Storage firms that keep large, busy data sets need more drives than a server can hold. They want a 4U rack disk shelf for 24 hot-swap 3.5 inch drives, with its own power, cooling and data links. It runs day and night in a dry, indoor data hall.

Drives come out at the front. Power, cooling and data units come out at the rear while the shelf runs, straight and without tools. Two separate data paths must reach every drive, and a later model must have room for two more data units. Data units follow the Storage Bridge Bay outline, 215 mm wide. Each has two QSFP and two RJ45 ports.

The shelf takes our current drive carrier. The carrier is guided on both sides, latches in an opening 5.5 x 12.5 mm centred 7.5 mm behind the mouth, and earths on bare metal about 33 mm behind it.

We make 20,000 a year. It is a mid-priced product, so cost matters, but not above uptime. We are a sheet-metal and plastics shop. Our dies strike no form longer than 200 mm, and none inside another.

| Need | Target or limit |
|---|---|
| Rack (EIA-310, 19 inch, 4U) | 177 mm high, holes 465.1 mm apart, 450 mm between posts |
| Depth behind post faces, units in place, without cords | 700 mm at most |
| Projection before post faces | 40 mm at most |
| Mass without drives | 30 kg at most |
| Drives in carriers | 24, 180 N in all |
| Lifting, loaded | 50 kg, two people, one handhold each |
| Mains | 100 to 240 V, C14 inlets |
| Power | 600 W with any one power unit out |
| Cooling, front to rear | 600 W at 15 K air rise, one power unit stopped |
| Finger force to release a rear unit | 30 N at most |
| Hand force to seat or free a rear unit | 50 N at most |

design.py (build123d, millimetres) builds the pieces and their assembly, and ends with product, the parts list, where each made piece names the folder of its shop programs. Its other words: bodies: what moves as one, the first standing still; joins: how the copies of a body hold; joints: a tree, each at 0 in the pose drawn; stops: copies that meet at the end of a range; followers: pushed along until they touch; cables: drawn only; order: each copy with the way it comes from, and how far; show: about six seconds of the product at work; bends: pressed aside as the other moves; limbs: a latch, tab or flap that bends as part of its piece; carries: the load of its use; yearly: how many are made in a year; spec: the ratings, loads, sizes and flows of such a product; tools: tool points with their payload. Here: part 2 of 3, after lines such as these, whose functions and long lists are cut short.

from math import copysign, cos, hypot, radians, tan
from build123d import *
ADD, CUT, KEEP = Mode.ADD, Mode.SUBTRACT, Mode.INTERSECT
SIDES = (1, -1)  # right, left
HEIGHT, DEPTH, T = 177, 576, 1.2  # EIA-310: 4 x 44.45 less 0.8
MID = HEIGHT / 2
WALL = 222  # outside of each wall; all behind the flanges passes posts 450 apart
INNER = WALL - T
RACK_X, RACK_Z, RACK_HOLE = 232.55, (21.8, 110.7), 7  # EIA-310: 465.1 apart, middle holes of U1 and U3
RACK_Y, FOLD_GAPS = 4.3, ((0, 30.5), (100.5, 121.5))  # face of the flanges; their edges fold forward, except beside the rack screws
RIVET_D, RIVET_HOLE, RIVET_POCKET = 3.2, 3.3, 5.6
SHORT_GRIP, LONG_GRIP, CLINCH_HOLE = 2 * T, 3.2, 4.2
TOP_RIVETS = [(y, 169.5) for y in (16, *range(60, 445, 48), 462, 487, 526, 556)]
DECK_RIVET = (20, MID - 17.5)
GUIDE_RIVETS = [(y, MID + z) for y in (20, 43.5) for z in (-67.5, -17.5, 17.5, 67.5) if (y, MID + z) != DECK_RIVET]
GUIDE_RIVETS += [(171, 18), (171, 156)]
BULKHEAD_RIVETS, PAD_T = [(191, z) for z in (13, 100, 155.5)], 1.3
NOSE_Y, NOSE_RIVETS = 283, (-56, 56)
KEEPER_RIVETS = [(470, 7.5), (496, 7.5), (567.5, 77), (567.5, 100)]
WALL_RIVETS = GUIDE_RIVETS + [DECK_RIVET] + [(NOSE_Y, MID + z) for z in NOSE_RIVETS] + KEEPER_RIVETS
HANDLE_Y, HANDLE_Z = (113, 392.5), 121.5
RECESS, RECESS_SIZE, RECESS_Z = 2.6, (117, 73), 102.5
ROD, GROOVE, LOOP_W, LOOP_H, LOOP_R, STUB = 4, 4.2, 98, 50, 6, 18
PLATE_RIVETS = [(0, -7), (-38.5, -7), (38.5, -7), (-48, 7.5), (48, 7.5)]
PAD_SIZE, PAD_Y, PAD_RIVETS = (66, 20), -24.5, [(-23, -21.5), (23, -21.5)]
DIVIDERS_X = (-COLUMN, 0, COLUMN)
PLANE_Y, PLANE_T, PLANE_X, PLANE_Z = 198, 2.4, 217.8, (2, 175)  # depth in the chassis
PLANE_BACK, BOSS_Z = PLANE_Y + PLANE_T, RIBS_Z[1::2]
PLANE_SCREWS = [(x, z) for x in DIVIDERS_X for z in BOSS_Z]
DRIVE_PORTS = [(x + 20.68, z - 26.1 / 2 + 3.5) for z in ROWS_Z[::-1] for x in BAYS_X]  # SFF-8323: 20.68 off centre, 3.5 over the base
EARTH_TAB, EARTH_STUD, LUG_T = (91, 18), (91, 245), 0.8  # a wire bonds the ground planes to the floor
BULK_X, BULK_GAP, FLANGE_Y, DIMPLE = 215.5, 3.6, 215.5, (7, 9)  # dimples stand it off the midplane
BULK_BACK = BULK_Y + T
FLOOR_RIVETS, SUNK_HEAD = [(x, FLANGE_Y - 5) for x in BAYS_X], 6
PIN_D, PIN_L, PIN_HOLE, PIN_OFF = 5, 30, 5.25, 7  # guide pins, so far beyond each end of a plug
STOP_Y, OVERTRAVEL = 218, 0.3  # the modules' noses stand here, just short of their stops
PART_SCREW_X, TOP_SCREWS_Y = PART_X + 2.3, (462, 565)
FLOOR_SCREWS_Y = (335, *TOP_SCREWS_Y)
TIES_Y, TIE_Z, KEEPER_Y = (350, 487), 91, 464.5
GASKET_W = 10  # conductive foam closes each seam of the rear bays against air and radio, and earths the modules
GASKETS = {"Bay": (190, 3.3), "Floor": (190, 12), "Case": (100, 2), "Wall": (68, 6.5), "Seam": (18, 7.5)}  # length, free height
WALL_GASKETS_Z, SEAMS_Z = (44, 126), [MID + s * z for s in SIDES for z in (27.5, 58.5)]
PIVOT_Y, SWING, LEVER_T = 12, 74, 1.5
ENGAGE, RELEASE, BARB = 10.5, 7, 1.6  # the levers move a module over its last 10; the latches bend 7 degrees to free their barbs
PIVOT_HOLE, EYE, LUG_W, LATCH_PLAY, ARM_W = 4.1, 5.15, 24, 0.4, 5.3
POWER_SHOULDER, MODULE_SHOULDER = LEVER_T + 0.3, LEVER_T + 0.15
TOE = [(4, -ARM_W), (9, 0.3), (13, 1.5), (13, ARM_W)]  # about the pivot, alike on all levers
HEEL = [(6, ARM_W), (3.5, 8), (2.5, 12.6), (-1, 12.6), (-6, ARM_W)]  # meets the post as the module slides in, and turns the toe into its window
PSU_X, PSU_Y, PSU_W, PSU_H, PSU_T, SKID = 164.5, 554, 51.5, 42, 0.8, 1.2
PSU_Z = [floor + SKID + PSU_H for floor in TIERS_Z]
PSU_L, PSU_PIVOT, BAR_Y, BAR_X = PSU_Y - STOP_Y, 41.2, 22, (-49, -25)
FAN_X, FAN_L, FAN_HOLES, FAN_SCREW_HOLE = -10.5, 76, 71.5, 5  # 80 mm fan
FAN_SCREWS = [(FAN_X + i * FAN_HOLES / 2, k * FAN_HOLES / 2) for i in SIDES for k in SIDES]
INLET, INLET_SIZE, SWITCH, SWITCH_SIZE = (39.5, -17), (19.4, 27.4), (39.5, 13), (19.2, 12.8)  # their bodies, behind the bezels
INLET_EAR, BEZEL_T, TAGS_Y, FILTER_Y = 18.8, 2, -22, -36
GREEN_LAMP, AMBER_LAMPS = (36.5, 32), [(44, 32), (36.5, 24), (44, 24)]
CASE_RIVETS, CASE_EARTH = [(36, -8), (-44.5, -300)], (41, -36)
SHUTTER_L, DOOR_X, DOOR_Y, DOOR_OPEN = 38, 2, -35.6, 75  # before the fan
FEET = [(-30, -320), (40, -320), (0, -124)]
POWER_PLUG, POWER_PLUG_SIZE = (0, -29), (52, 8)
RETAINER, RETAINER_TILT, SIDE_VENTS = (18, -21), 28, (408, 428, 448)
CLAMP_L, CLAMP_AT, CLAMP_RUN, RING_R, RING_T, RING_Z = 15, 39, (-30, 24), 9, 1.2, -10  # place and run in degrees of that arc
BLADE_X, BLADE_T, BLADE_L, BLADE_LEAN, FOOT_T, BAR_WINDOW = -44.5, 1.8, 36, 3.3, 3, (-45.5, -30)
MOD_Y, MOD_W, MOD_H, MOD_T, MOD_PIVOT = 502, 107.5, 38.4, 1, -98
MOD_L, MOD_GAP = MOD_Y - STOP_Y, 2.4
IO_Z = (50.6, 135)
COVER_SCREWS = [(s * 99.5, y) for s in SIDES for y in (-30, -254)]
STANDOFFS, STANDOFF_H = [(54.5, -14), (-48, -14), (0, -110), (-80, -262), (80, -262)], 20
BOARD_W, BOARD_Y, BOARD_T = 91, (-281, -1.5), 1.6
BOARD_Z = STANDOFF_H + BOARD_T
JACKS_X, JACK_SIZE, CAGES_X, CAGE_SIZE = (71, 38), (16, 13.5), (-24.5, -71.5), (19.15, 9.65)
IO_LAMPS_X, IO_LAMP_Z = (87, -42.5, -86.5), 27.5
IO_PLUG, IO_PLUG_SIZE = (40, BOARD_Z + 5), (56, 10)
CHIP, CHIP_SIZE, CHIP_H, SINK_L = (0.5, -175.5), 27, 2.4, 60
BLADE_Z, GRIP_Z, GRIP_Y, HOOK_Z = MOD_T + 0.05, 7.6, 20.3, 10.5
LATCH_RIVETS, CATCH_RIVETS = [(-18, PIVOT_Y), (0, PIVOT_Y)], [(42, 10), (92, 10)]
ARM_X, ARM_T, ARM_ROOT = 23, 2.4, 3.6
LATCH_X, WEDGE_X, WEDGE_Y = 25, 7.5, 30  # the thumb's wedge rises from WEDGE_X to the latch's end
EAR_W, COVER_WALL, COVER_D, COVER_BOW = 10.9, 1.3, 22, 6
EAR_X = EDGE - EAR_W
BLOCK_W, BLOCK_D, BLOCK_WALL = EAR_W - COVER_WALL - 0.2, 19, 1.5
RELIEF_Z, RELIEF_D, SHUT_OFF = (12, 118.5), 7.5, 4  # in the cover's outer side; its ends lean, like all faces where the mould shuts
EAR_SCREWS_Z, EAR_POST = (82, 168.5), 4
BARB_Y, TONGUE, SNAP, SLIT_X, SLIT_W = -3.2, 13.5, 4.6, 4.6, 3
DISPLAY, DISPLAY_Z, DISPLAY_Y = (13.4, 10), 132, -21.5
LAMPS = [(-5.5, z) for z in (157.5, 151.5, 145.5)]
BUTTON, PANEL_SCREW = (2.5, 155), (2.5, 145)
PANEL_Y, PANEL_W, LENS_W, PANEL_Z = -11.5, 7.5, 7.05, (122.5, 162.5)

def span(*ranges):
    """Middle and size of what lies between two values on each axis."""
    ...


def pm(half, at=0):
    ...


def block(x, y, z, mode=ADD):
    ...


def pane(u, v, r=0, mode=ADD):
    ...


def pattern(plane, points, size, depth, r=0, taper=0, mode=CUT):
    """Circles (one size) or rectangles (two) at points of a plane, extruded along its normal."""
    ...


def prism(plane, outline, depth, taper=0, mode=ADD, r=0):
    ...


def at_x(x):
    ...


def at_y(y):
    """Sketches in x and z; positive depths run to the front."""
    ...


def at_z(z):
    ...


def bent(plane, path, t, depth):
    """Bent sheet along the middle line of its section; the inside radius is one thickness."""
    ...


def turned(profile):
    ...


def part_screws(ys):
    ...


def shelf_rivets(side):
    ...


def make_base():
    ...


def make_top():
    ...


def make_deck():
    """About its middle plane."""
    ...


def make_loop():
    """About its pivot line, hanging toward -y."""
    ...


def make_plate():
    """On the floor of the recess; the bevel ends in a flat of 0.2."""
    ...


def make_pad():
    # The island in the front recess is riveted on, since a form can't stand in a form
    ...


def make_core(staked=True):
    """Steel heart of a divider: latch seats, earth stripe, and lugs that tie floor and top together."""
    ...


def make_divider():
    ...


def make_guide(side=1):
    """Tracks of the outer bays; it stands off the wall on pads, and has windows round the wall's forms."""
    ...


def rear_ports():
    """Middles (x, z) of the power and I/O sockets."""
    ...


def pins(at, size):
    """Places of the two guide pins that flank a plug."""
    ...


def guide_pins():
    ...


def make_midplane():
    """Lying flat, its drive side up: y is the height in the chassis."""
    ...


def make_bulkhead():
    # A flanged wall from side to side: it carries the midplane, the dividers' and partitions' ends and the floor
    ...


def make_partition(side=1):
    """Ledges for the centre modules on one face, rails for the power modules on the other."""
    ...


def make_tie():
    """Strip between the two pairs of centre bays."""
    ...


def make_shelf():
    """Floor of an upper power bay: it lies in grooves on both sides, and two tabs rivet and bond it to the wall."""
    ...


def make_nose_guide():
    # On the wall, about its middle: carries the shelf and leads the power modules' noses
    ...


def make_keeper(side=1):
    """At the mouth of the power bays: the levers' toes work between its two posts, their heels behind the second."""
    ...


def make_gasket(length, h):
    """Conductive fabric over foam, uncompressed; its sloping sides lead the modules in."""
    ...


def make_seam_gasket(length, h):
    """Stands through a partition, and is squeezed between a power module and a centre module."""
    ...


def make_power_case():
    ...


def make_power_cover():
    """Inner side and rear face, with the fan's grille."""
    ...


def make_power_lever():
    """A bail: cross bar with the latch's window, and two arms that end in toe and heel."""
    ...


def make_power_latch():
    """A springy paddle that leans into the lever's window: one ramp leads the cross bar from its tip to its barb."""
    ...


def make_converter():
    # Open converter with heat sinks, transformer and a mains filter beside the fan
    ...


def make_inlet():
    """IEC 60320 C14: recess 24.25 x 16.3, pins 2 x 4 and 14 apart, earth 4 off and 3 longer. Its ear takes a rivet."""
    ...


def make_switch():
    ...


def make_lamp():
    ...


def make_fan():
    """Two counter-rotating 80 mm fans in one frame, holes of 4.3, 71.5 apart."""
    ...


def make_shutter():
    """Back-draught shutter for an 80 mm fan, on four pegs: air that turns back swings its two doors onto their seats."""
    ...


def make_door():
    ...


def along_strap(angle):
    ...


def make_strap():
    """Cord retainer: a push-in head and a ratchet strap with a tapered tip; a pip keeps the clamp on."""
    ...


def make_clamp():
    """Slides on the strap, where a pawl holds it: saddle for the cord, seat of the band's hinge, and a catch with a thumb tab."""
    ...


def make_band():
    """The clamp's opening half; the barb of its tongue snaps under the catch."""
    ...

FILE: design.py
# ---------------------------------------------------------------- I/O module and blank

def make_tray():
    t, x, z = MOD_T, MOD_W - MOD_T / 2, MOD_H - 1.5 * MOD_T
    with BuildPart() as tray:
        bent(at_y(-2.2), [(0, t / 2), (x, t / 2), (x, z), (MOD_W - 14, z)], t, MOD_L - 2.2)
        block((0, MOD_W - 3), (-2.2, 2), (0, t))
        block((0, MOD_W - 2.5), (-MOD_L, 3 - MOD_L), (0, t), CUT)
        bent(Plane.YZ, [(3 - MOD_L, t / 2), (t / 2 - MOD_L, t / 2), (t / 2 - MOD_L, z - 1)], t, MOD_W - 4)
        pattern(at_z(z - t / 2), COVER_SCREWS, CLINCH_HOLE, t)
        pattern(at_x(MOD_W), [(y - MOD_Y, 15) for y in SIDE_VENTS], (16, 14), -t, 2)
        mirror(about=Plane.YZ)
        pattern(Plane.XY, [(MOD_PIVOT - 6.5 + LUG_W / 2, 8)], (LUG_W, 21), t, 4, mode=ADD)
        pattern(Plane.XY, [(64, 8)], (76, 20), t, 2, mode=ADD)
        pattern(Plane.XY, [(MOD_PIVOT, PIVOT_Y)], PIVOT_HOLE, t)
        pattern(Plane.XY, CATCH_RIVETS, RIVET_HOLE, t)
        pattern(Plane.XY, STANDOFFS, CLINCH_HOLE, t)
        pattern(at_y(-MOD_L), [IO_PLUG], tuple(s + 1 for s in IO_PLUG_SIZE), -t, 0.5)
        pattern(at_y(-MOD_L), pins(IO_PLUG, IO_PLUG_SIZE), PIN_HOLE, -t)
        inlets = [(u, 11.5) for u in range(-87, 88, 25)] + [(u, 27) for u in range(-87, 0, 25)]
        pattern(at_y(-MOD_L), inlets, (21, 11), -t, 2)
    return tray.part


def make_cover(ports=True):
    t, z = MOD_T, MOD_H - MOD_T / 2
    with BuildPart() as cover:
        bent(at_x(-MOD_W), [(-MOD_L, z), (-t / 2, z), (-t / 2, t + 0.1)], t, 2 * MOD_W)
        pattern(at_z(MOD_H), COVER_SCREWS, 3.4, -t)
        if ports:
            for xs, (w, h) in ((JACKS_X, JACK_SIZE), (CAGES_X, CAGE_SIZE)):
                pattern(Plane.XZ, [(x, BOARD_Z + h / 2) for x in xs], (w + 0.4, h + 0.4), t)
            pattern(Plane.XZ, [(x, IO_LAMP_Z) for x in IO_LAMPS_X], 3, t)
            pattern(Plane.XZ, [(x + (k - 1.5) * 5.4, z) for x in CAGES_X for k in range(4) for z in (12, 16.5)], 3, t)
    return cover.part


def make_lever():
    t, edge = LEVER_T, PIVOT_Y + ARM_W
    with BuildPart() as lever:
        toe = [(MOD_PIVOT - u, PIVOT_Y + v) for u, v in TOE + HEEL]
        prism(at_z(BLADE_Z), [(10, edge), (10, PIVOT_Y - ARM_W), *toe], t, r=0.8)
        flange = [(edge - 1, BLADE_Z + t / 2), (GRIP_Y - t / 2, BLADE_Z + t / 2), (GRIP_Y - t / 2, GRIP_Z)]
        bent(at_x(-88), flange, t, 63)
        pattern(at_z(BLADE_Z), [(MOD_PIVOT, PIVOT_Y)], EYE, t)
        pattern(at_z(BLADE_Z), LATCH_RIVETS, RIVET_HOLE, t)
    return lever.part


def make_latch():
    """On the lever's end: a springy arm with a barb and a wedge for the thumb; the end of the front wall stops it."""
    floor, inner, barb, end = BLADE_Z + LEVER_T, ARM_X - ARM_T, ARM_X + 0.3 + BARB, WEDGE_X - 2.4
    arm = [(-5, 0.1), (ARM_X, 0.1), (ARM_X, 15), (barb, 20.2), (barb, 21), (ARM_X, 21), (ARM_X, WEDGE_Y - 2.4), (LATCH_X, WEDGE_Y - 2.4)]
    wedge = [(LATCH_X, WEDGE_Y), (inner, WEDGE_Y), (WEDGE_X, GRIP_Y), (WEDGE_X, GRIP_Y - 2.2), (inner, WEDGE_Y - 2.6)]
    with BuildPart() as latch:
        prism(at_z(floor), [*arm, *wedge, (inner, ARM_ROOT), (-5, ARM_ROOT)], HOOK_Z - floor, 0.6)
        prism(at_y(WEDGE_Y), [(-6, GRIP_Z), (WEDGE_X, GRIP_Z), (LATCH_X, HOOK_Z), (-6, HOOK_Z + 1)], WEDGE_Y, mode=CUT)
        block((-LATCH_X, end), (0.1, GRIP_Y), (floor, BLADE_Z + LONG_GRIP))
        (middle,), (length,) = span((-LATCH_X, end))
        pattern(at_z(floor), [(middle, GRIP_Y - 0.8)], (length, 1.6), GRIP_Z - floor, taper=1, mode=ADD)
        pattern(at_z(floor), LATCH_RIVETS, RIVET_HOLE, 2)
    return latch.part


def make_catch():
    """A bar on the tray's lip, with the hook that the latch snaps behind."""
    x, y = ARM_X + 0.3, 21 + LATCH_PLAY
    hook = [(x, y), (34, y), (34, GRIP_Y - 1.6), (104, GRIP_Y - 1.6), (104, GRIP_Y), (36, GRIP_Y),
            (36, y + 3), (x + 1.4, y + 3), (x, y + 0.8)]
    with BuildPart() as catch:
        prism(at_z(MOD_T), [(25.5, 1), (104, 1), (104, 19.5), (35, 19.5), (35, 22), (25.5, 22)], LONG_GRIP - MOD_T)
        prism(at_z(MOD_T), hook, HOOK_Z - MOD_T, 0.6)
        block((36, 104), (0, y), (GRIP_Z, HOOK_Z), CUT)
        pattern(at_z(MOD_T), CATCH_RIVETS, RIVET_HOLE, 3)
    return catch.part


def make_io_board():
    with BuildPart() as board:
        block(pm(BOARD_W), BOARD_Y, (0, BOARD_T))
        pattern(Plane.XY, STANDOFFS, 3.2, BOARD_T)
    return board.part


def sink_section():
    # Seventeen fins 1.2 thick on a base of 2.5
    fins = [p for k in range(17) for x in [39 - 4.8 * k] for p in ((x, 2.5), (x, 12), (x - 1.2, 12), (x - 1.2, 2.5))]
    return [(-39, 0), (39, 0), *fins[1:-1]]


def make_sink():
    with BuildPart() as sink:
        prism(at_y(SINK_L / 2), sink_section(), SINK_L)
    return sink.part


def make_chip():
    with BuildPart() as chip:
        block(pm(CHIP_SIZE / 2), pm(CHIP_SIZE / 2), (0, CHIP_H))
    return chip.part


def make_jack():
    """RJ45 jack: 11.9 x 6.8, latch slots 6.3 and 4.06, the catch ends 2.4 behind the face."""
    w, h = JACK_SIZE
    with BuildPart() as jack:
        block(pm(w / 2), (-20.5, 0.5), (0, h))
        block(pm(5.95), (-8.4, 0.5), (4.6, 11.4), CUT)
        block(pm(3.15), (-10.8, 0.5), (2.9, 7), CUT)
        block(pm(2.03), (-1.9, 0.5), (1, 2.9), CUT)
        block(pm(3.15), (-10.8, -1.9), (1, 2.9), CUT)
    return jack.part


def make_cage():
    """QSFP cage, 18.65 x 8.8 inside, with latch flaps, stop tab and its connector."""
    (w, h), mouth, floor = CAGE_SIZE, 2, 0.6
    stop = mouth - 48
    with BuildPart() as cage:
        block(pm(w / 2), (stop - 10.9, mouth), (0, h))
        block(pm(18.65 / 2), (stop - 10.65, mouth), (floor, h - 0.25), CUT)
        block(pm(5), (stop - 0.25, stop), (h - 1.65, h))
        for s in SIDES:
            prism(at_z(floor + 2.75), [(s * 9.4, stop + 34), (s * 9.4, stop + 29.9), (s * 8.5, stop + 29.9)], 3.3)
        block(pm(9.1), (stop - 9.9, stop + 2.9), (floor, 5.35))
        block(pm(9.1), (stop - 4.1, stop + 2.9), (floor, floor + 1.1), CUT)  # the plug's lower lip slides under the connector's nose
        block(pm(8.3), (stop - 3.6, stop + 2.9), pm(0.6, 3.5), CUT)
    return cage.part


def make_plug(size, nose, tail):
    # Blind-mate plug, its nose chamfered
    with BuildPart() as plug:
        block(pm(size[0] / 2), (-nose, tail), pm(size[1] / 2))
        chamfer(plug.faces().sort_by(Axis.Y)[0].edges(), 1)
    return plug.part


def make_socket(size):
    # On the back of the midplane, with a funnel for the plug; its ears lie on the bulkhead, under the guide pins
    with BuildPart() as socket:
        pattern(Plane.XZ, [(0, 0)], (size[0] + 2 * PIN_OFF + 7, 7), -BULK_GAP, 3, mode=ADD)
        pattern(Plane.XZ, pins((0, 0), size), 3.2, -BULK_GAP)
        pattern(Plane.XZ, [(0, 0)], tuple(s + 4 for s in size), -12, mode=ADD)
        pattern(at_y(12), [(0, 0)], tuple(s + 0.3 for s in size), 8.5)
        pattern(at_y(12), [(0, 0)], tuple(s + 2.7 for s in size), 1.5, taper=38)
    return socket.part


def make_guide_pin():
    # It enters a module's nose before the plug meets the socket, and so makes earth first
    r = PIN_D / 2
    return turned([(1.5, 0), (r, 0), (r, PIN_L - 4), (0.5, PIN_L), (0, PIN_L), (0, 7), (1.5, 7)])


def make_drive_port():
    """SFF-8482 receptacle: 29 contacts, guide posts at both ends."""
    with BuildPart() as port:
        pattern(Plane.XZ, [(0, 0)], (46, 6), 2.5, mode=ADD)
        pattern(Plane.XZ, [(0, 0)], (37, 4), 8.2, mode=ADD)
        pattern(at_y(-8.2), [(0, 0)], (33.6, 1.4), -5.5)
        pattern(Plane.XZ, [(s * 20, 0) for s in SIDES], (3.2, 3.4), 10.2, taper=4, mode=ADD)
    return port.part


# ---------------------------------------------------------------- ears

def ear_hollows():
    """Heights of the three open rooms of an ear block."""
    low, high = RACK_Z
    return (3, low - 10.5), (low + 10.5, high - 10.5), (high + 10.5, HEIGHT - 3)


def leaning(mouth, depth):
    """Outline (across, y) of a notch that runs forward from a mouth (middle, width) in the plane y = 0."""
    (middle, width), lean = mouth, depth * tan(radians(SHUT_OFF))
    return [(middle + s * (width / 2 - u), y) for s, u, y in ((-1, 0, 0), (-1, lean, -depth), (1, lean, -depth), (1, 0, 0))]


def relief(side, start):
    """Cuts the cover's outer side, from start outward."""
    (middle,), (length,) = span(RELIEF_Z)
    with BuildPart() as cutter:
        prism(at_x(side * start), [(y, z) for z, y in leaning((middle, length), RELIEF_D)], side * 40)
        fillet(cutter.edges().filter_by(Axis.X).group_by(Axis.Y)[0], 1.5)
    return cutter.part

def make_ear_block(side):
    """Screwed to the rack flange; the left one holds the operator panel."""
    rack_x, inside, screws = side * (RACK_X - EAR_X), BLOCK_D - BLOCK_WALL, [(0, z) for z in EAR_SCREWS_Z]
    with BuildPart() as ear:
        pattern(Plane.XZ, [(0, MID)], (2 * BLOCK_W, HEIGHT - 2 * COVER_WALL - 0.4), BLOCK_D, taper=0.6, mode=ADD)
        pattern(at_y(-2), [(0, z) for z in RACK_Z], (30, 17.6), BLOCK_D, taper=-1)
        for low, high in ear_hollows():
            pattern(Plane.XZ, [(0, (low + high) / 2)], (2 * (BLOCK_W - BLOCK_WALL), high - low), inside, 1, 0.6)
        fillet(ear.edges().filter_by_position(Axis.Y, *pm(0.01, -inside)), BLOCK_WALL / 2 - 0.1)
        pattern(Plane.XZ, [(rack_x, z) for z in RACK_Z], 13, 2)  # the head of an M6 rack screw passes, and bears on the steel
        pattern(at_y(T), [(side * (EAR_W - 1), z) for z in RACK_Z], (1.8, 15.6), T + 1.5, mode=ADD)  # lugs between the flange's folds
        pattern(Plane.XZ, [(0, z + s * 9.6) for z in RACK_Z for s in SIDES], (12, 1.4), -RACK_Y, taper=1, mode=ADD)  # feet
        pattern(at_y(-inside), screws, 9.4, -inside - RACK_Y, taper=1, mode=ADD)
        pattern(Plane.XZ, screws, 6, BLOCK_D, taper=-1)
        pattern(at_y(RACK_Y), screws, 3.3, RACK_Y)
        pattern(at_y(RACK_Y), screws, CLINCH_HOLE + 0.5, EAR_POST - T + 0.1, taper=1)
        for z, way in ((COVER_WALL + 0.3, -1), (HEIGHT - COVER_WALL - 0.3, 1)):  # springy tongues; their barbs slope both ways
            for s in SIDES:
                prism(at_z(z - way * 2), leaning((s * SLIT_X, SLIT_W), TONGUE), way * 3, mode=CUT)
            prism(at_x(-2.5), [(BARB_Y + y, z + h * way) for y, h in ((0.5, 0), (-0.25, 0.75), (-0.5, 0.75), (-1.5, 0))], 5)
        if side < 0:
            front = at_y(-inside)
            pattern(front, [(0, DISPLAY_Z)], DISPLAY, BLOCK_WALL)
            pattern(front, LAMPS, 3, BLOCK_WALL)
            pattern(front, [BUTTON], 8, BLOCK_WALL)
            pattern(front, [PANEL_SCREW], 5, -inside - PANEL_Y, taper=1, mode=ADD)
            pattern(at_y(PANEL_Y), [PANEL_SCREW], 1.7, 5.8)
    return ear.part


def ear_body(side, inset):
    """The cover's outside, or with inset its hollow; the right one bulges into a badge seat."""
    size, depth = (2 * (EAR_W - inset), HEIGHT - 2 * inset), COVER_D - inset
    with BuildPart() as body:
        with BuildSketch(at_x(-EAR_W)):
            with BuildLine():
                ThreePointArc((-depth, 0), (-depth - COVER_BOW, MID), (-depth, HEIGHT))
                Polyline((-depth, 0), (0, 0), (0, HEIGHT), (-depth, HEIGHT))
            make_face()
        extrude(amount=2 * EAR_W)
        if side > 0:
            pattern(at_y(-depth), [(0, HEIGHT - 11.5)], (19.6 - 2 * inset, 20 - 2 * inset), 5, taper=2, mode=ADD)
        pattern(Plane.XZ, [(0, MID)], size, 30, taper=0.6, mode=KEEP)
        long = [e for e in body.edges() if e.length > 15 and e.center().Y < -1]
        fillet([e for e in long if abs(e.center().X) > size[0] / 2 - 0.6 or abs(e.center().Z - MID) > size[1] / 2 - 0.5], 0.6)
    return body.part


def display_funnel(wall):
    """The dish round the display, or with a wall its back."""
    with BuildPart() as funnel:
        for y, z, size in ((0, 0, DISPLAY), (-6.5, -1.5, (19, 22))):
            with BuildSketch(at_y(DISPLAY_Y + y + wall)), Locations((0, DISPLAY_Z + z)):
                Rectangle(*(s + 1.6 * wall for s in size))
        loft()
    return funnel.part


def make_ear_cover(side):
    with BuildPart() as cover:
        add(ear_body(side, 0))
        add(ear_body(side, COVER_WALL), mode=CUT)
        add(relief(side, EAR_W - 2), mode=CUT)
        for z in (0, HEIGHT - 2):  # slit round each snap tongue
            with BuildSketch(at_z(z)):
                pane(pm(3.8), (BARB_Y + 0.3, -11))
                pane(pm(2.8), (BARB_Y - 1.4, -11), mode=CUT)
            extrude(amount=2, mode=CUT)
        if side < 0:
            add(display_funnel(COVER_WALL) & ear_body(side, 0.7))
            add(display_funnel(0), mode=CUT)
            pattern(at_y(DISPLAY_Y), [(0, DISPLAY_Z)], DISPLAY, -COVER_WALL)
            pattern(at_y(-BLOCK_D), LAMPS, 3.6, 10)
    return cover.part


def make_lens():
    """Display window and three light pipes, bonded into the left ear block."""
    y = BLOCK_WALL - BLOCK_D
    with BuildPart() as lens:
        with BuildSketch(at_y(y)):
            pane(pm(LENS_W), pm(6.5, DISPLAY_Z))
            pane((-LENS_W, -3), (DISPLAY_Z, LAMPS[0][1] + 2.5))
        extrude(amount=-1.2)
        pattern(at_y(y), [(0, DISPLAY_Z)], tuple(s - 0.3 for s in DISPLAY), 2, mode=ADD)
        pattern(at_y(y), LAMPS, 2.8, 5.8, taper=1, mode=ADD)
        pattern(at_y(y + 1.2), LAMPS, 2.6, -2.8, mode=ADD)
    return lens.part


def make_panel_board():
    """Lying flat, its display side up: y is the height in the chassis."""
    with BuildPart() as board:
        block(pm(PANEL_W), PANEL_Z, (0, BOARD_T))
        pattern(Plane.XY, [PANEL_SCREW], 2.4, BOARD_T)
    return board.part


# ---------------------------------------------------------------- fasteners

def make_rivet(grip, sunk=False):
    """Blind rivet as set."""
    r = RIVET_D / 2
    head = [(0.9, 0), (SUNK_HEAD / 2, 0), (r, -0.8)] if sunk else [(0.9, 0.85), (2, 0.75), (3.2, 0.25), (3.2, 0), (r, 0)]
    return turned([(0, -1), (0.9, -1), *head, (r, -grip), (2.3, -grip), (2.3, -grip - 1), (r, -grip - 2), (0, -grip - 2)])


def make_pivot(grip, shoulder):
    """Shoulder rivet as set; the sheet lies under z = 0."""
    return turned([(0, shoulder + 1.2), (3.6, shoulder + 1.2), (4, shoulder + 0.6), (4, shoulder), (2.5, shoulder), (2.5, 0), (2, 0),
                   (2, -grip), (3, -grip), (2.6, -grip - 0.7), (1.3, -grip - 0.7), (1.3, 0), (0, 0)])


def make_screw(d, length, head, high):
    """Cross-recessed screw; a head of no height is countersunk."""
    r = d / 2
    top = [(0, high), (head / 2 - high / 3, high), (head / 2, high / 2), (head / 2, 0)] if high else [(0, 0), (head / 2, 0)]
    with BuildPart() as screw:
        add(turned(top + [(r, 0 if high else r - head / 2), (r, 0.3 - length), (r - 0.3, -length), (0, -length)]))
        for size in ((0.8 * d, 0.2 * d), (0.2 * d, 0.8 * d)):
            pattern(at_z(high), [(0, 0)], size, -max(0.6 * high, 0.7))
    return screw.part


def make_standoff(h):
    return turned([(1.5, 0), (2.1, 0), (2.1, h), (1.5, h)])


def make_clinch_nut():
    return turned([(1.5, -0.9), (2.1, -0.9), (2.1, 0), (3.15, 0), (3.15, 1.5), (1.5, 1.5)])


def make_stud():
    return turned([(0, 0), (1.5, 0), (1.5, 7.65), (1.15, 8), (0, 8)])


def make_lock_nut():
    with BuildPart() as nut:
        with BuildSketch():
            RegularPolygon(2.75, 6, major_radius=False)
        extrude(amount=2.4)
        pattern(at_z(2.4), [(0, 0)], 5.2, 1.6, taper=14, mode=ADD)
        pattern(Plane.XY, [(0, 0)], 3, 4)
    return nut.part


def make_lug():
    """Toothed ring terminal, its crimp barrel toward +y."""
    with BuildPart() as lug:
        pattern(Plane.XY, [(0, 0)], 7, LUG_T, mode=ADD)
        block(pm(1.7), (0, 6), (0, LUG_T))
        pattern(at_y(11), [(0, 1.7)], (3.4, 3.4), 5, 1, mode=ADD)
        pattern(Plane.XY, [(0, 0)], 3.2, LUG_T)
    return lug.part


# ---------------------------------------------------------------- places

def on_wall(side, x, y, z):
    """z points out of the side wall, y up."""
    return Plane((side * x, y, z), (0, side, 0), (side, 0, 0)).location


def xz(points, y=0):
    return [Pos(x, y, z) for x, z in points]


FLIP, TO_REAR, TO_FRONT = Rot(Y=180), Rot(X=-90), Rot(X=90)
HANDLES = [on_wall(s, WALL - RECESS, y, HANDLE_Z) for s in SIDES for y in HANDLE_Y]
LOOP_AXIS = Pos(Z=ROD / 2 + 0.05)
POWER = [Pos(s * PSU_X, PSU_Y, z) * Rot(Y=90 - 90 * s) for s in SIDES for z in PSU_Z]  # the left pair lies upside down
IO = [Pos(0, MOD_Y, z) for z in IO_Z]
BLANKS = [Pos(0, MOD_Y, z - MOD_GAP) * FLIP for z in IO_Z]
MODULES = IO + BLANKS
BOTH = (Pos(), Rot(X=180))
EARTHS = [Pos(*EARTH_STUD, T) * Rot(Z=180)] + [p * Pos(*CASE_EARTH, PSU_T - PSU_H) for p in POWER]
BAY_GASKETS = [Pos(0, TIES_Y[1], z) * turn for z, turn in ((HEIGHT - T, FLIP), (TIE_Z, FLIP), (TIE_Z + T, Pos()))]
BAY_GASKETS += [m * Pos(Y=TIES_Y[1] - MOD_Y) * FLIP for m in BLANKS]
SHUTTER = Pos(FAN_X, -PSU_T - FAN_L)
STRAP = Pos(RETAINER[0], 0, RETAINER[1]) * Rot(Y=-RETAINER_TILT)
CLAMP = STRAP * along_strap(CLAMP_AT)
DOORS = [SHUTTER * Pos(s * DOOR_X, DOOR_Y) * Rot(Z=90 - s * (90 - DOOR_OPEN)) for s in SIDES]

if __name__ == "__main__":
    short, long, tie = make_rivet(SHORT_GRIP), make_rivet(LONG_GRIP), make_tie()
    loop, plate, pad, core, divider = make_loop(), make_plate(), make_pad(), make_core(), make_divider()
    nose, shelf, converter, fan = make_nose_guide(), make_shelf(), make_converter(), make_fan()
    case, lid, bail, paddle = make_power_case(), make_power_cover(), make_power_lever(), make_power_latch()
    inlet, switch, lamp, port = make_inlet(), make_switch(), make_lamp(), make_drive_port()
    strap, clamp, band = make_strap(), make_clamp(), make_band()
    tray, cover, blank, lever, latch, catch = make_tray(), make_cover(), make_cover(False), make_lever(), make_latch(), make_catch()
    board, chip, sink, jack, cage, standoff = make_io_board(), make_chip(), make_sink(), make_jack(), make_cage(), make_standoff(STANDOFF_H)
    power_plug, io_plug = make_plug(POWER_PLUG_SIZE, 13.5, 16), make_plug(IO_PLUG_SIZE, 13.5, 16)
    power_socket, io_socket = make_socket(POWER_PLUG_SIZE), make_socket(IO_PLUG_SIZE)
    wafer, earth_screw, sunk = make_screw(3, 4, 6, 0.8), make_screw(3, 6, 6, 0.8), make_screw(2.2, 6.5, 3.8, 0)
    plane_screw, fan_screw, board_screw = make_screw(2.9, 9.5, 5.5, 2.4), make_screw(4.8, 16, 7, 1.5), make_screw(3, 6, 5.6, 2.4)
    ear_screw, ear_post, panel_screw = make_screw(3, 5, 5.6, 2.4), make_standoff(EAR_POST), make_screw(2.2, 6.5, 4.2, 1.8)
    case_rivet, power_pivot, module_pivot = make_rivet(2 * PSU_T), make_pivot(PSU_T, POWER_SHOULDER), make_pivot(MOD_T, MODULE_SHOULDER)
    clinch, lug, nut, shutter, door = make_clinch_nut(), make_lug(), make_lock_nut(), make_shutter(), make_door()
    tab_rivet, floor_rivet = make_rivet(SHORT_GRIP + PAD_T), make_rivet(SHORT_GRIP, sunk=True)
    pin, pin_screw, seam_gasket = make_guide_pin(), make_screw(3, 12, 6, 0.8), make_seam_gasket(*GASKETS["Seam"])
    gasket, floor_gasket, case_gasket, wall_gasket = (make_gasket(*GASKETS[name]) for name in ("Bay", "Floor", "Case", "Wall"))
    assembly = Compound(children=[
        Pos() * make_base(),  # Base-1
        Pos() * make_top(),  # Top-1
        Pos(Z=MID) * make_deck(),  # Deck-1
        *[h * LOOP_AXIS * loop for h in HANDLES],  # Handle loop
        *[h * plate for h in HANDLES],  # Handle plate
        *[h * pad for h in HANDLES[::2]],  # Handle pad
        *[h * Pos(x, y, -T) * FLIP * long for h in HANDLES for x, y in PLATE_RIVETS],  # Handle rivet
        *[h * Pos(x, y, -T) * FLIP * short for h in HANDLES[::2] for x, y in PAD_RIVETS],  # Pad rivet
        *[on_wall(s, WALL, y, z) * short for y, z in WALL_RIVETS for s in SIDES],  # Wall rivet
        *[on_wall(s, WALL, y, z) * short for y, z in TOP_RIVETS for s in SIDES],  # Top rivet
        *[Pos(X=x) * core for x in DIVIDERS_X],  # Divider core
        *[Pos(X=x) * divider for x in DIVIDERS_X],  # Divider
        Pos() * make_guide(1),  # Right guide-1
        Pos() * make_guide(-1),  # Left guide-1
        Pos(Y=PLANE_BACK) * TO_FRONT * make_midplane(),  # Midplane-1
        *[p * port for p in xz(DRIVE_PORTS, PLANE_Y)],  # Drive connector
        *[p * power_socket for p in xz(rear_ports()[0], PLANE_BACK)],  # Power socket
        *[p * io_socket for p in xz(rear_ports()[1], PLANE_BACK)],  # IO socket
        Pos() * make_bulkhead(),  # Bulkhead-1
        *[p * TO_REAR * pin for p in xz(guide_pins(), BULK_BACK)],  # Guide pin
        *[p * TO_FRONT * pin_screw for p in xz(guide_pins(), PLANE_Y)],  # Pin screw
        *[p * TO_REAR * plane_screw for p in xz(PLANE_SCREWS, PLANE_BACK + T)],  # Midplane screw
        *[on_wall(s, WALL, y, z) * tab_rivet for s in SIDES for y, z in BULKHEAD_RIVETS],  # Bulkhead rivet
        *[Pos(x, y) * FLIP * floor_rivet for x, y in FLOOR_RIVETS],  # Floor rivet
        Pos() * make_partition(1),  # Right partition-1
        Pos() * make_partition(-1),  # Left partition-1
        *[Pos(x, y, z) * turn * sunk for z, turn, ys in ((0, FLIP, FLOOR_SCREWS_Y), (HEIGHT, Pos(), TOP_SCREWS_Y)) for x, y in part_screws(ys)],  # Partition screw
        *[Pos(0, y, TIE_Z) * tie for y in TIES_Y],  # Tie
        *[g * gasket for g in BAY_GASKETS],  # Bay gasket
        Pos(0, TIES_Y[1], T) * floor_gasket,  # Floor gasket-1
        *[on_wall(s, INNER, KEEPER_Y - 5.6, z) * FLIP * Rot(Z=90) * wall_gasket for s in SIDES for z in WALL_GASKETS_Z],  # Wall gasket
        *[on_wall(s, (MOD_W + PSU_X - PSU_W) / 2, TIES_Y[1], z) * Rot(Z=90) * seam_gasket for s in SIDES for z in SEAMS_Z],  # Seam gasket
        Pos(*EARTH_STUD) * make_stud(),  # Earth stud-1
        *[e * lug for e in EARTHS],  # Earth lug
        *[e * Pos(Z=LUG_T) * nut for e in EARTHS],  # Earth nut
        *[Pos(Z=MID) * turn * shelf for turn in (Pos(), FLIP)],  # Power shelf
        *[on_wall(s, WALL, y, z) * short for s in SIDES for y, z in shelf_rivets(s)],  # Shelf rivet
        *[on_wall(s, INNER, NOSE_Y, MID) * FLIP * nose for s in SIDES],  # Nose guide
        Pos() * make_keeper(1),  # Right keeper-1
        Pos() * make_keeper(-1),  # Left keeper-1
        Pos(X=EAR_X) * make_ear_block(1),  # Right ear block-1
        Pos(X=-EAR_X) * make_ear_block(-1),  # Left ear block-1
        Pos(X=EAR_X) * make_ear_cover(1),  # Right ear cover-1
        Pos(X=-EAR_X) * make_ear_cover(-1),  # Left ear cover-1
        *[Pos(s * EAR_X, RACK_Y + T, z) * TO_FRONT * ear_post for s in SIDES for z in EAR_SCREWS_Z],  # Ear post
        *[Pos(s * EAR_X, 0, z) * TO_FRONT * ear_screw for s in SIDES for z in EAR_SCREWS_Z],  # Ear screw
        Pos(X=-EAR_X) * make_lens(),  # Lens-1
        Pos(-EAR_X, PANEL_Y + BOARD_T) * TO_FRONT * make_panel_board(),  # Panel board-1
        Pos(PANEL_SCREW[0] - EAR_X, PANEL_Y + BOARD_T, PANEL_SCREW[1]) * TO_REAR * panel_screw,  # Panel screw-1
        *[p * case for p in POWER],  # Power case
        *[p * lid for p in POWER],  # Power cover
        *[p * bail for p in POWER],  # Power lever
        *[p * paddle for p in POWER],  # Power latch
        *[p * converter for p in POWER],  # Converter
        *[p * q * inlet for p in POWER for q in xz([INLET])],  # Inlet
        *[p * Pos(INLET[0], SHORT_GRIP - PSU_T, INLET[1] + INLET_EAR) * TO_REAR * short for p in POWER],  # Inlet rivet
        *[p * q * switch for p in POWER for q in xz([SWITCH])],  # Mains switch
        *[p * q * lamp for p in POWER for q in xz([GREEN_LAMP])],  # Green lamp
        *[p * q * lamp for p in POWER for q in xz(AMBER_LAMPS)],  # Amber lamp
        *[p * q * power_plug for p in POWER for q in xz([POWER_PLUG], -PSU_L)],  # Power plug
        *[p * Pos(FAN_X, -PSU_T) * fan for p in POWER],  # Fan
        *[p * SHUTTER * shutter for p in POWER],  # Shutter
        *[p * q * door for p in POWER for q in DOORS],  # Shutter flap
        *[p * turn * Pos(0, -17, PSU_H) * case_gasket for p in POWER for turn in (Pos(), FLIP)],  # Case gasket
        *[p * STRAP * strap for p in POWER],  # Retainer strap
        *[p * CLAMP * clamp for p in POWER],  # Retainer clamp
        *[p * CLAMP * band for p in POWER],  # Retainer band

        *[p * Pos(x, (FOOT_T - 0.05) * (x < FAN_X), z) * TO_REAR * fan_screw for p in POWER for x, z in FAN_SCREWS],  # Fan screw
        *[p * Pos(x, y) * turn * Pos(Z=PSU_H) * case_rivet for p in POWER for turn in BOTH for x, y in CASE_RIVETS],  # Case rivet
        *[p * Pos(*CASE_EARTH, -PSU_H) * FLIP * earth_screw for p in POWER],  # Earth screw
        *[p * Pos(x, y, -PSU_H) * FLIP * wafer for p in POWER for x, y in FEET],  # Foot screw
        *[p * Pos(PSU_PIVOT, PIVOT_Y) * turn * Pos(Z=PSU_T - PSU_H) * power_pivot for p in POWER for turn in BOTH],  # Power pivot
        *[m * tray for m in MODULES],  # Tray
        *[m * cover for m in IO],  # IO cover
        *[m * blank for m in BLANKS],  # Blank cover
        *[m * Pos(x, y, MOD_H) * wafer for m in MODULES for x, y in COVER_SCREWS],  # Cover screw
        *[m * Pos(x, y, MOD_H - 2 * MOD_T) * FLIP * clinch for m in MODULES for x, y in COVER_SCREWS],  # Cover nut
        *[m * lever for m in MODULES],  # Module lever
        *[m * latch for m in IO],  # Orange latch
        *[m * latch for m in BLANKS],  # Blue latch
        *[m * catch for m in MODULES],  # Catch
        *[m * Pos(x, y, BLADE_Z) * FLIP * long for m in MODULES for x, y in LATCH_RIVETS],  # Latch rivet
        *[m * Pos(x, y) * FLIP * long for m in MODULES for x, y in CATCH_RIVETS],  # Catch rivet
        *[m * Pos(MOD_PIVOT, PIVOT_Y, MOD_T) * module_pivot for m in MODULES],  # Module pivot
        *[m * Pos(x, y) * standoff for m in IO for x, y in STANDOFFS],  # Standoff
        *[m * Pos(Z=STANDOFF_H) * board for m in IO],  # IO board
        *[m * Pos(x, y, BOARD_Z) * board_screw for m in IO for x, y in STANDOFFS],  # Board screw
        *[m * Pos(*CHIP, BOARD_Z) * chip for m in IO],  # Expander
        *[m * Pos(*CHIP, BOARD_Z + CHIP_H) * sink for m in IO],  # Heat sink
        *[m * Pos(x, 0, BOARD_Z) * jack for m in IO for x in JACKS_X],  # Jack
        *[m * Pos(x, 0, BOARD_Z) * cage for m in IO for x in CAGES_X],  # Cage
        *[m * q * io_plug for m in IO for q in xz([IO_PLUG], -MOD_L)],  # IO plug
    ])


# ---------------------------------------------------------------- product

def copies(name, count, first=1):
    return [f"{name}-{k}" for k in range(first, first + count)]


def share(k, **counts):
    """The copies that belong to unit k, from how many of each piece a unit has."""
    return [c for name, n in counts.items() for c in copies(name.replace("_", " "), n, (k - 1) * n + 1)]


def made(folder, material, finish, **more):
    return {"folder": folder, "material": material, "finish": finish, **more}


def bought(name, material="steel", finish="zinc steel", **more):
    return {"bought": name, "material": material, "finish": finish, **more}


def screw(name, d, pitch, length, start=0):
    return bought(name, threads=[{"male": True, "d": d, "pitch": pitch, "from": [0, 0, -start], "to": [0, 0, -start - length]}])


def put(names, way=None, travel=20):
    step = {"put": [names] if isinstance(names, str) else list(names)}
    return step | {"from": list(way), "travel": travel} if way else step


def lead(names, *path):
    return put(names) | {"path": list(path)}


def group(name, *steps):
    return {"group": name, "steps": list(steps)}


def point(place, *at):
    return list((place * Pos(*at)).position)


def way(place, *along):
    return list((place * Pos(*along)).position - place.position)


UP, DOWN, FRONT, REAR = (0, 0, 1), (0, 0, -1), (0, -1, 0), (0, 1, 0)
STEEL, ZINC, PLASTIC, BLACK = "galvanised steel DX51D", "zinc steel", "PC-ABS V0", "#141416 plastic"
SUPPLY = "AC-DC converter 100-240 V, 580 W out at 12 V and 5 V, with fuse, lamps and output plug"  # shares load by droop
NON_RETURN = "back-draught shutter 80 x 38 with two flaps"
CORD_RETAINER = "push-in cord retainer: ratchet strap with a sliding, opening clamp"
pieces = {
    "Base": made("base", STEEL, ZINC),
    "Top": made("top", STEEL, ZINC),
    "Deck": made("deck", STEEL, ZINC),
    "Handle loop": made("handle_loop", "spring steel", ZINC),  # hard-drawn carbon steel wire, used as drawn
    "Handle plate": made("handle_plate", "sintered steel", "#85827a paint"),
    "Handle pad": made("handle_pad", STEEL, ZINC),
    "Divider core": made("divider_core", STEEL, ZINC, set=True),
    "Divider": made("divider", PLASTIC, BLACK),
    "Right guide": made("right_guide", PLASTIC, BLACK),
    "Left guide": made("left_guide", PLASTIC, BLACK),
    "Midplane": made("midplane", "FR4", "green plastic"),
    "Bulkhead": made("bulkhead", STEEL, ZINC),
    "Right partition": made("right_partition", "PBT-GF30 V0", "#3c3c40 plastic"),
    "Left partition": made("left_partition", "PBT-GF30 V0", "#3c3c40 plastic"),
    "Tie": made("tie", STEEL, ZINC),
    "Power shelf": made("power_shelf", STEEL, ZINC),
    "Nose guide": made("nose_guide", PLASTIC, BLACK),
    "Right keeper": made("right_keeper", "PA6-GF30 V0", "#55555a plastic"),
    "Left keeper": made("left_keeper", "PA6-GF30 V0", "#55555a plastic"),
    "Right ear block": made("right_ear_block", PLASTIC, BLACK),
    "Left ear block": made("left_ear_block", PLASTIC, BLACK),
    "Right ear cover": made("right_ear_cover", PLASTIC, "#4d4f56 plastic"),
    "Left ear cover": made("left_ear_cover", PLASTIC, "#4d4f56 plastic"),
    "Lens": made("lens", "PC", "clear"),
    "Panel board": made("panel_board", "FR4", "#303234 plastic"),
    "Power case": made("power_case", STEEL, ZINC),
    "Power cover": made("power_cover", STEEL, ZINC),
    "Power lever": made("power_lever", STEEL, ZINC),
    "Power latch": made("power_latch", "PC V0", BLACK),
    "Tray": made("tray", STEEL, ZINC),
    "IO cover": made("io_cover", STEEL, ZINC),
    "Blank cover": made("blank_cover", STEEL, ZINC),
    "Module lever": made("module_lever", "structural steel S355", "blackened steel"),
    "Orange latch": made("module_latch", "PC V0", "#e05a10 plastic"),
    "Blue latch": made("module_latch", "PC V0", "#2f62e8 plastic"),
    "Catch": made("catch", PLASTIC, "#3c3c40 plastic"),
    "IO board": made("io_board", "FR4", "green plastic"),
    "Heat sink": made("heat_sink", "aluminium 6063-T6", "aluminium"),
    **{f"{name} rivet": bought(f"blind rivet 3.2, grip {grip}", set=True)
       for grip, names in ((SHORT_GRIP, ("Wall", "Top", "Pad", "Shelf", "Inlet")), (LONG_GRIP, ("Handle", "Latch", "Catch"))) for name in names},
    "Bulkhead rivet": bought(f"blind rivet 3.2, grip {SHORT_GRIP + PAD_T}", set=True),
    "Floor rivet": bought(f"countersunk blind rivet 3.2, grip {SHORT_GRIP}", set=True),
    "Case rivet": bought(f"blind rivet 3.2, grip {2 * PSU_T}", set=True),
    "Power pivot": bought(f"semi-tubular shoulder rivet 4, shoulder 5 x {POWER_SHOULDER}, grip {PSU_T}", set=True),
    "Module pivot": bought(f"semi-tubular shoulder rivet 4, shoulder 5 x {MODULE_SHOULDER}, grip {MOD_T}", set=True),
    **{f"{name} screw": screw("wafer head screw M3x4 with locking patch", 3, 0.5, 4) for name in ("Foot", "Cover")},
    "Pin screw": screw("wafer head screw M3x12 with locking patch", 3, 0.5, 12),
    "Guide pin": bought(f"backplane guide pin {PIN_D} x {PIN_L}, tapped M3", finish="nickel", threads=[
        {"male": False, "d": 3, "pitch": 0.5, "from": [0, 0, 0], "to": [0, 0, 6]}]),
    "Earth screw": screw("wafer head screw M3x6, serrated under the head", 3, 0.5, 6),
    "Earth stud": {"bought": "STUD M3x8"},
    "Earth nut": {"bought": "ISO10511 M3"},
    "Earth lug": bought("toothed ring terminal M3 for 1.5 mm2", "phosphor bronze", "tin", grams=0.6),
    "Cover nut": {"bought": "CLINCH M3"},
    "Ear post": {"bought": "STANDOFF M3x4"},
    **{f"{name} gasket": bought(f"conductive fabric-over-foam gasket {GASKET_W} x {h}, self-adhesive", "foam", "grey plastic")
       for name, (_, h) in GASKETS.items()},
    "Partition screw": screw("countersunk thread-forming screw 2.2x6.5", 2.2, -0.8, 5.7, 0.8),
    "Midplane screw": {"bought": "TAPPING 2.9x9.5"},
    "Fan screw": screw("self-tapping fan screw 4.8x16, low head", 4.8, -1.6, 16),
    "Panel screw": {"bought": "TAPPING 2.2x6.5"},
    "Board screw": {"bought": "ISO7045 M3x6"},
    "Ear screw": {"bought": "ISO7045 M3x5"},
    "Standoff": {"bought": "STANDOFF M3x20"},
    "Drive connector": bought("SAS receptacle SFF-8482, vertical", "LCP", BLACK, grams=3),
    "Power socket": bought("blade power connector, socket 60 A", "LCP", BLACK, grams=12),
    "IO socket": bought("backplane connector, socket", "LCP", BLACK, grams=12),
    "IO plug": bought("backplane connector, right-angle plug", "LCP", BLACK, grams=25),
    "Jack": bought("RJ45 jack, shielded, with magnetics", "LCP", "nickel", grams=5),
    "Cage": bought("QSFP cage with connector", "nickel silver", "nickel", grams=7),
    "Expander": bought("SAS expander chip, 36 lanes, BGA 27 x 27, 5 W", "epoxy", BLACK, grams=5),
    "Converter": bought(SUPPLY, "aluminium", "aluminium", grams=1300, threads=[
        {"male": False, "d": 3, "pitch": 0.5, "from": [x, y, PSU_T - PSU_H], "to": [x, y, PSU_T - PSU_H + 5]} for x, y in FEET]),
    "Inlet": bought("IEC 60320 C14 inlet 250 V 10 A, snap-in, with fixing ear", "PA6 V0", BLACK, grams=15),
    "Mains switch": bought("rocker switch, two poles, 250 V 10 A, snap-in", "PA6 V0", BLACK, grams=8),
    "Green lamp": bought(SUPPLY, "PC", "#3f9a55 plastic", grams=0.1),
    "Amber lamp": bought(SUPPLY, "PC", "#d9731a plastic", grams=0.1),
    "Power plug": bought(SUPPLY, "LCP", BLACK, grams=25),
    "Fan": bought("counter-rotating fan 80 x 76 12 V 14 W 60 CFM 300 Pa", "PBT-GF30 V0", BLACK, grams=300),
    "Shutter": bought(NON_RETURN, "PC-ABS V0", BLACK, grams=35),
    "Shutter flap": bought(NON_RETURN, "PC-ABS V0", BLACK, grams=2),
    "Retainer strap": bought(CORD_RETAINER, "PA6", BLACK, grams=1.2, flexible=True),
    "Retainer clamp": bought(CORD_RETAINER, "PA6", BLACK, grams=2),
    "Retainer band": bought(CORD_RETAINER, "PA6", BLACK, grams=0.7),
}
bodies, joints, stops, limbs, followers, cables = {"frame": ["Base-1"]}, [], [], [], [], []
joins = [[f"Divider-{k}", f"Divider core-{k}", "overmould"] for k in (1, 2, 3)] + [["Lens-1", "Left ear block-1", "glue"]]
joins += [[core, sheet, "stake"] for core in copies("Divider core", 3) for sheet in ("Base-1", "Top-1")]
joins += [[c, "Midplane-1", "solder"] for c in share(1, Drive_connector=24, Power_socket=4, IO_socket=2)]
joins += [[f"Ear post-{k}", sheet, "press"] for k, sheet in enumerate(("Base-1", "Top-1") * 2, 1)] + [["Earth stud-1", "Base-1", "press"]]
# The gaskets stick by their own adhesive tape
joins += [[f"Bay gasket-{k}", seat, "glue"] for k, seat in enumerate(("Top-1", "Tie-2", "Tie-2", "Tray-3", "Tray-4"), 1)]
joins += [[c, "Base-1", "glue"] for c in share(1, Floor_gasket=1, Wall_gasket=4)]
joins += [[c, f"{hand} partition-1", "glue"] for k, hand in enumerate(("Right", "Left"), 1) for c in share(k, Seam_gasket=4)]


def rivets(side, points):
    """The wall rivets of one side at these points."""
    return [f"Wall rivet-{2 * WALL_RIVETS.index(p) + 1 + (side < 0)}" for p in points]


def plug_in(name, place, pivot, turn, arm, seat, latch, hook):
    """Slide and cam lever of a rear unit; toe and heel push it out of its connector, and the toe draws it home."""
    lever, release = f"{name} lever", f"{name} latch"
    axis, at = way(place, 0, 0, turn), point(place, pivot, PIVOT_Y, 0)
    joints.append({"name": name, "type": "slide", "on": "frame", "moves": name, "at": point(place, 0, 0, 0), "axis": REAR,
                   "range": [0, DEPTH - STOP_Y + 20], "comes_out": True, "after": {release: RELEASE, lever: SWING}})
    joints.append({"name": lever, "type": "hinge", "on": name, "moves": lever, "at": at, "axis": axis, "range": [0, SWING],
                   "after": {release: RELEASE}, "holds_by": [latch, hook]})
    followers.append({"joint": name, "between": [arm, seat], "pushed": True})
    # A lever is riveted on at the bench and stands open as its unit slides in; the order fits it to the seated unit
    return {"turn": {"at": at, "axis": axis, "angle": 15}, "path": [way(place, 4.5 * turn, 0, 0), [0, 90, 0]]}


order = [put("Base-1"), put("Earth stud-1", DOWN), put(["Ear post-1", "Ear post-3"], REAR, 8), put("Floor gasket-1", UP)]
for k, place in enumerate(HANDLES, 1):
    out = way(place, 0, 0, 1)
    bodies[f"handle {k}"] = [f"Handle loop-{k}"]
    joints.append({"name": f"handle {k}", "type": "hinge", "on": "frame", "moves": f"handle {k}", "at": point(place * LOOP_AXIS, 0, 0, 0),
                   "axis": way(place, -1, 0, 0), "range": [0, 90], "holds_by": "hand"})
    stops.append({"joint": f"handle {k}", "at": 90, "between": [f"Handle loop-{k}", f"Handle plate-{k}"]})
    order += [put(f"Handle loop-{k}", out), put(f"Handle plate-{k}", out), put(share(k, Handle_rivet=5), way(place, 0, 0, -1))]
HANDS = ((1, 1, "Right"), (2, -1, "Left"))
for k, s, hand in HANDS:
    order += [put(f"Handle pad-{k}", (s, 0, 0)), put(share(k, Pad_rivet=2), (-s, 0, 0)),
              lead(f"{hand} guide-1", (-1.3 * s, 0, 0), UP, (-20 * s, 0, 0)), put(f"Nose guide-{k}", (-s, 0, 0)),
              put(rivets(s, GUIDE_RIVETS + [(NOSE_Y, MID + z) for z in NOSE_RIVETS]), (s, 0, 0)), put(share(k, Wall_gasket=2), (-s, 0, 0))]
    name, cover = f"{hand.lower()} cover", f"{hand} ear cover-1"  # comes off for the rack screws and the ID button
    bodies[name] = [cover]
    # No finger bends the tongues first: the cover rides over their barbs as it is pulled or pushed
    joints.append({"name": name, "type": "slide", "on": "frame", "moves": name, "at": [s * EAR_X, 0, MID], "axis": FRONT,
                   "range": [0, 40], "comes_out": True, "after": {f"{name} head": SNAP, f"{name} foot": SNAP},
                   "holds_by": [f"{hand} ear block-1", cover]})
    for end, up in (("head", 1), ("foot", -1)):
        z = MID + up * (MID - 2.3)
        limbs.append({"name": f"{name} {end}", "of": f"{hand} ear block-1", "box": [[-4, -TONGUE, z - 1.6], [4, 0.1, z + 1.6]],
                      "at": [s * EAR_X, -TONGUE, z], "axis": [-up, 0, 0], "range": [0, SNAP]})
for k in (1, 2, 3):  # a divider is moulded round its core, not slid over it
    order += [group(f"divider {k}", put(f"Divider core-{k}"), put(f"Divider-{k}", REAR)), put(f"@divider {k}", UP, 180)]
order += [
    put("Deck-1", FRONT, 60), *[put(rivets(s, [DECK_RIVET]), (s, 0, 0)) for s in SIDES],
    group("midplane", put("Midplane-1"), put(copies("Drive connector", 24), FRONT), put(share(1, Power_socket=4, IO_socket=2), REAR),
          put("Bulkhead-1", REAR, 30), put(copies("Guide pin", 12), REAR), put(copies("Pin screw", 12), FRONT)),
    lead("@midplane", (0, 20, 0), (0, 0, 180)), put(copies("Midplane screw", len(PLANE_SCREWS)), REAR),
    *[put(share(k, Bulkhead_rivet=3), (s, 0, 0)) for k, s, _ in HANDS], put(copies("Floor rivet", 4), DOWN),
    put("Earth lug-1", UP), put("Earth nut-1", UP),
    group("partitions", put("Right partition-1"), put(copies("Tie", 2), (-1, 0, 0)), put("Left partition-1", (-1, 0, 0)),
          put("Bay gasket-2", DOWN), put("Bay gasket-3", UP), *[put(share(k, Seam_gasket=4), (s, 0, 0)) for k, s, _ in HANDS]),
    lead("@partitions", (0, 34, 0), (0, 0, 180)), put(copies("Partition screw", 6), DOWN), put(copies("Power shelf", 2), REAR, 380),
    *[put(share(k, Shelf_rivet=2), (s, 0, 0)) for k, s, _ in HANDS],
    put(["Right keeper-1", "Left keeper-1"], REAR, 130), *[put(rivets(s, KEEPER_RIVETS), (s, 0, 0)) for s in SIDES],
    group("top", put("Top-1"), put(["Ear post-2", "Ear post-4"], REAR, 8), put("Bay gasket-1", DOWN)),
    put("@top", UP, 30), put(copies("Partition screw", 4, 7), UP),
    *[put(copies("Top rivet", 2 * len(TOP_RIVETS))[k - 1::2], (s, 0, 0)) for k, s, _ in HANDS],
    group("panel", put("Left ear block-1"), put("Lens-1", REAR), put("Panel board-1", REAR), put("Panel screw-1", REAR)),
    put(["@panel"], FRONT), put("Right ear block-1", FRONT), put(copies("Ear screw", 4), FRONT, 30),
    put(["Right ear cover-1", "Left ear cover-1"], FRONT, 30),
]
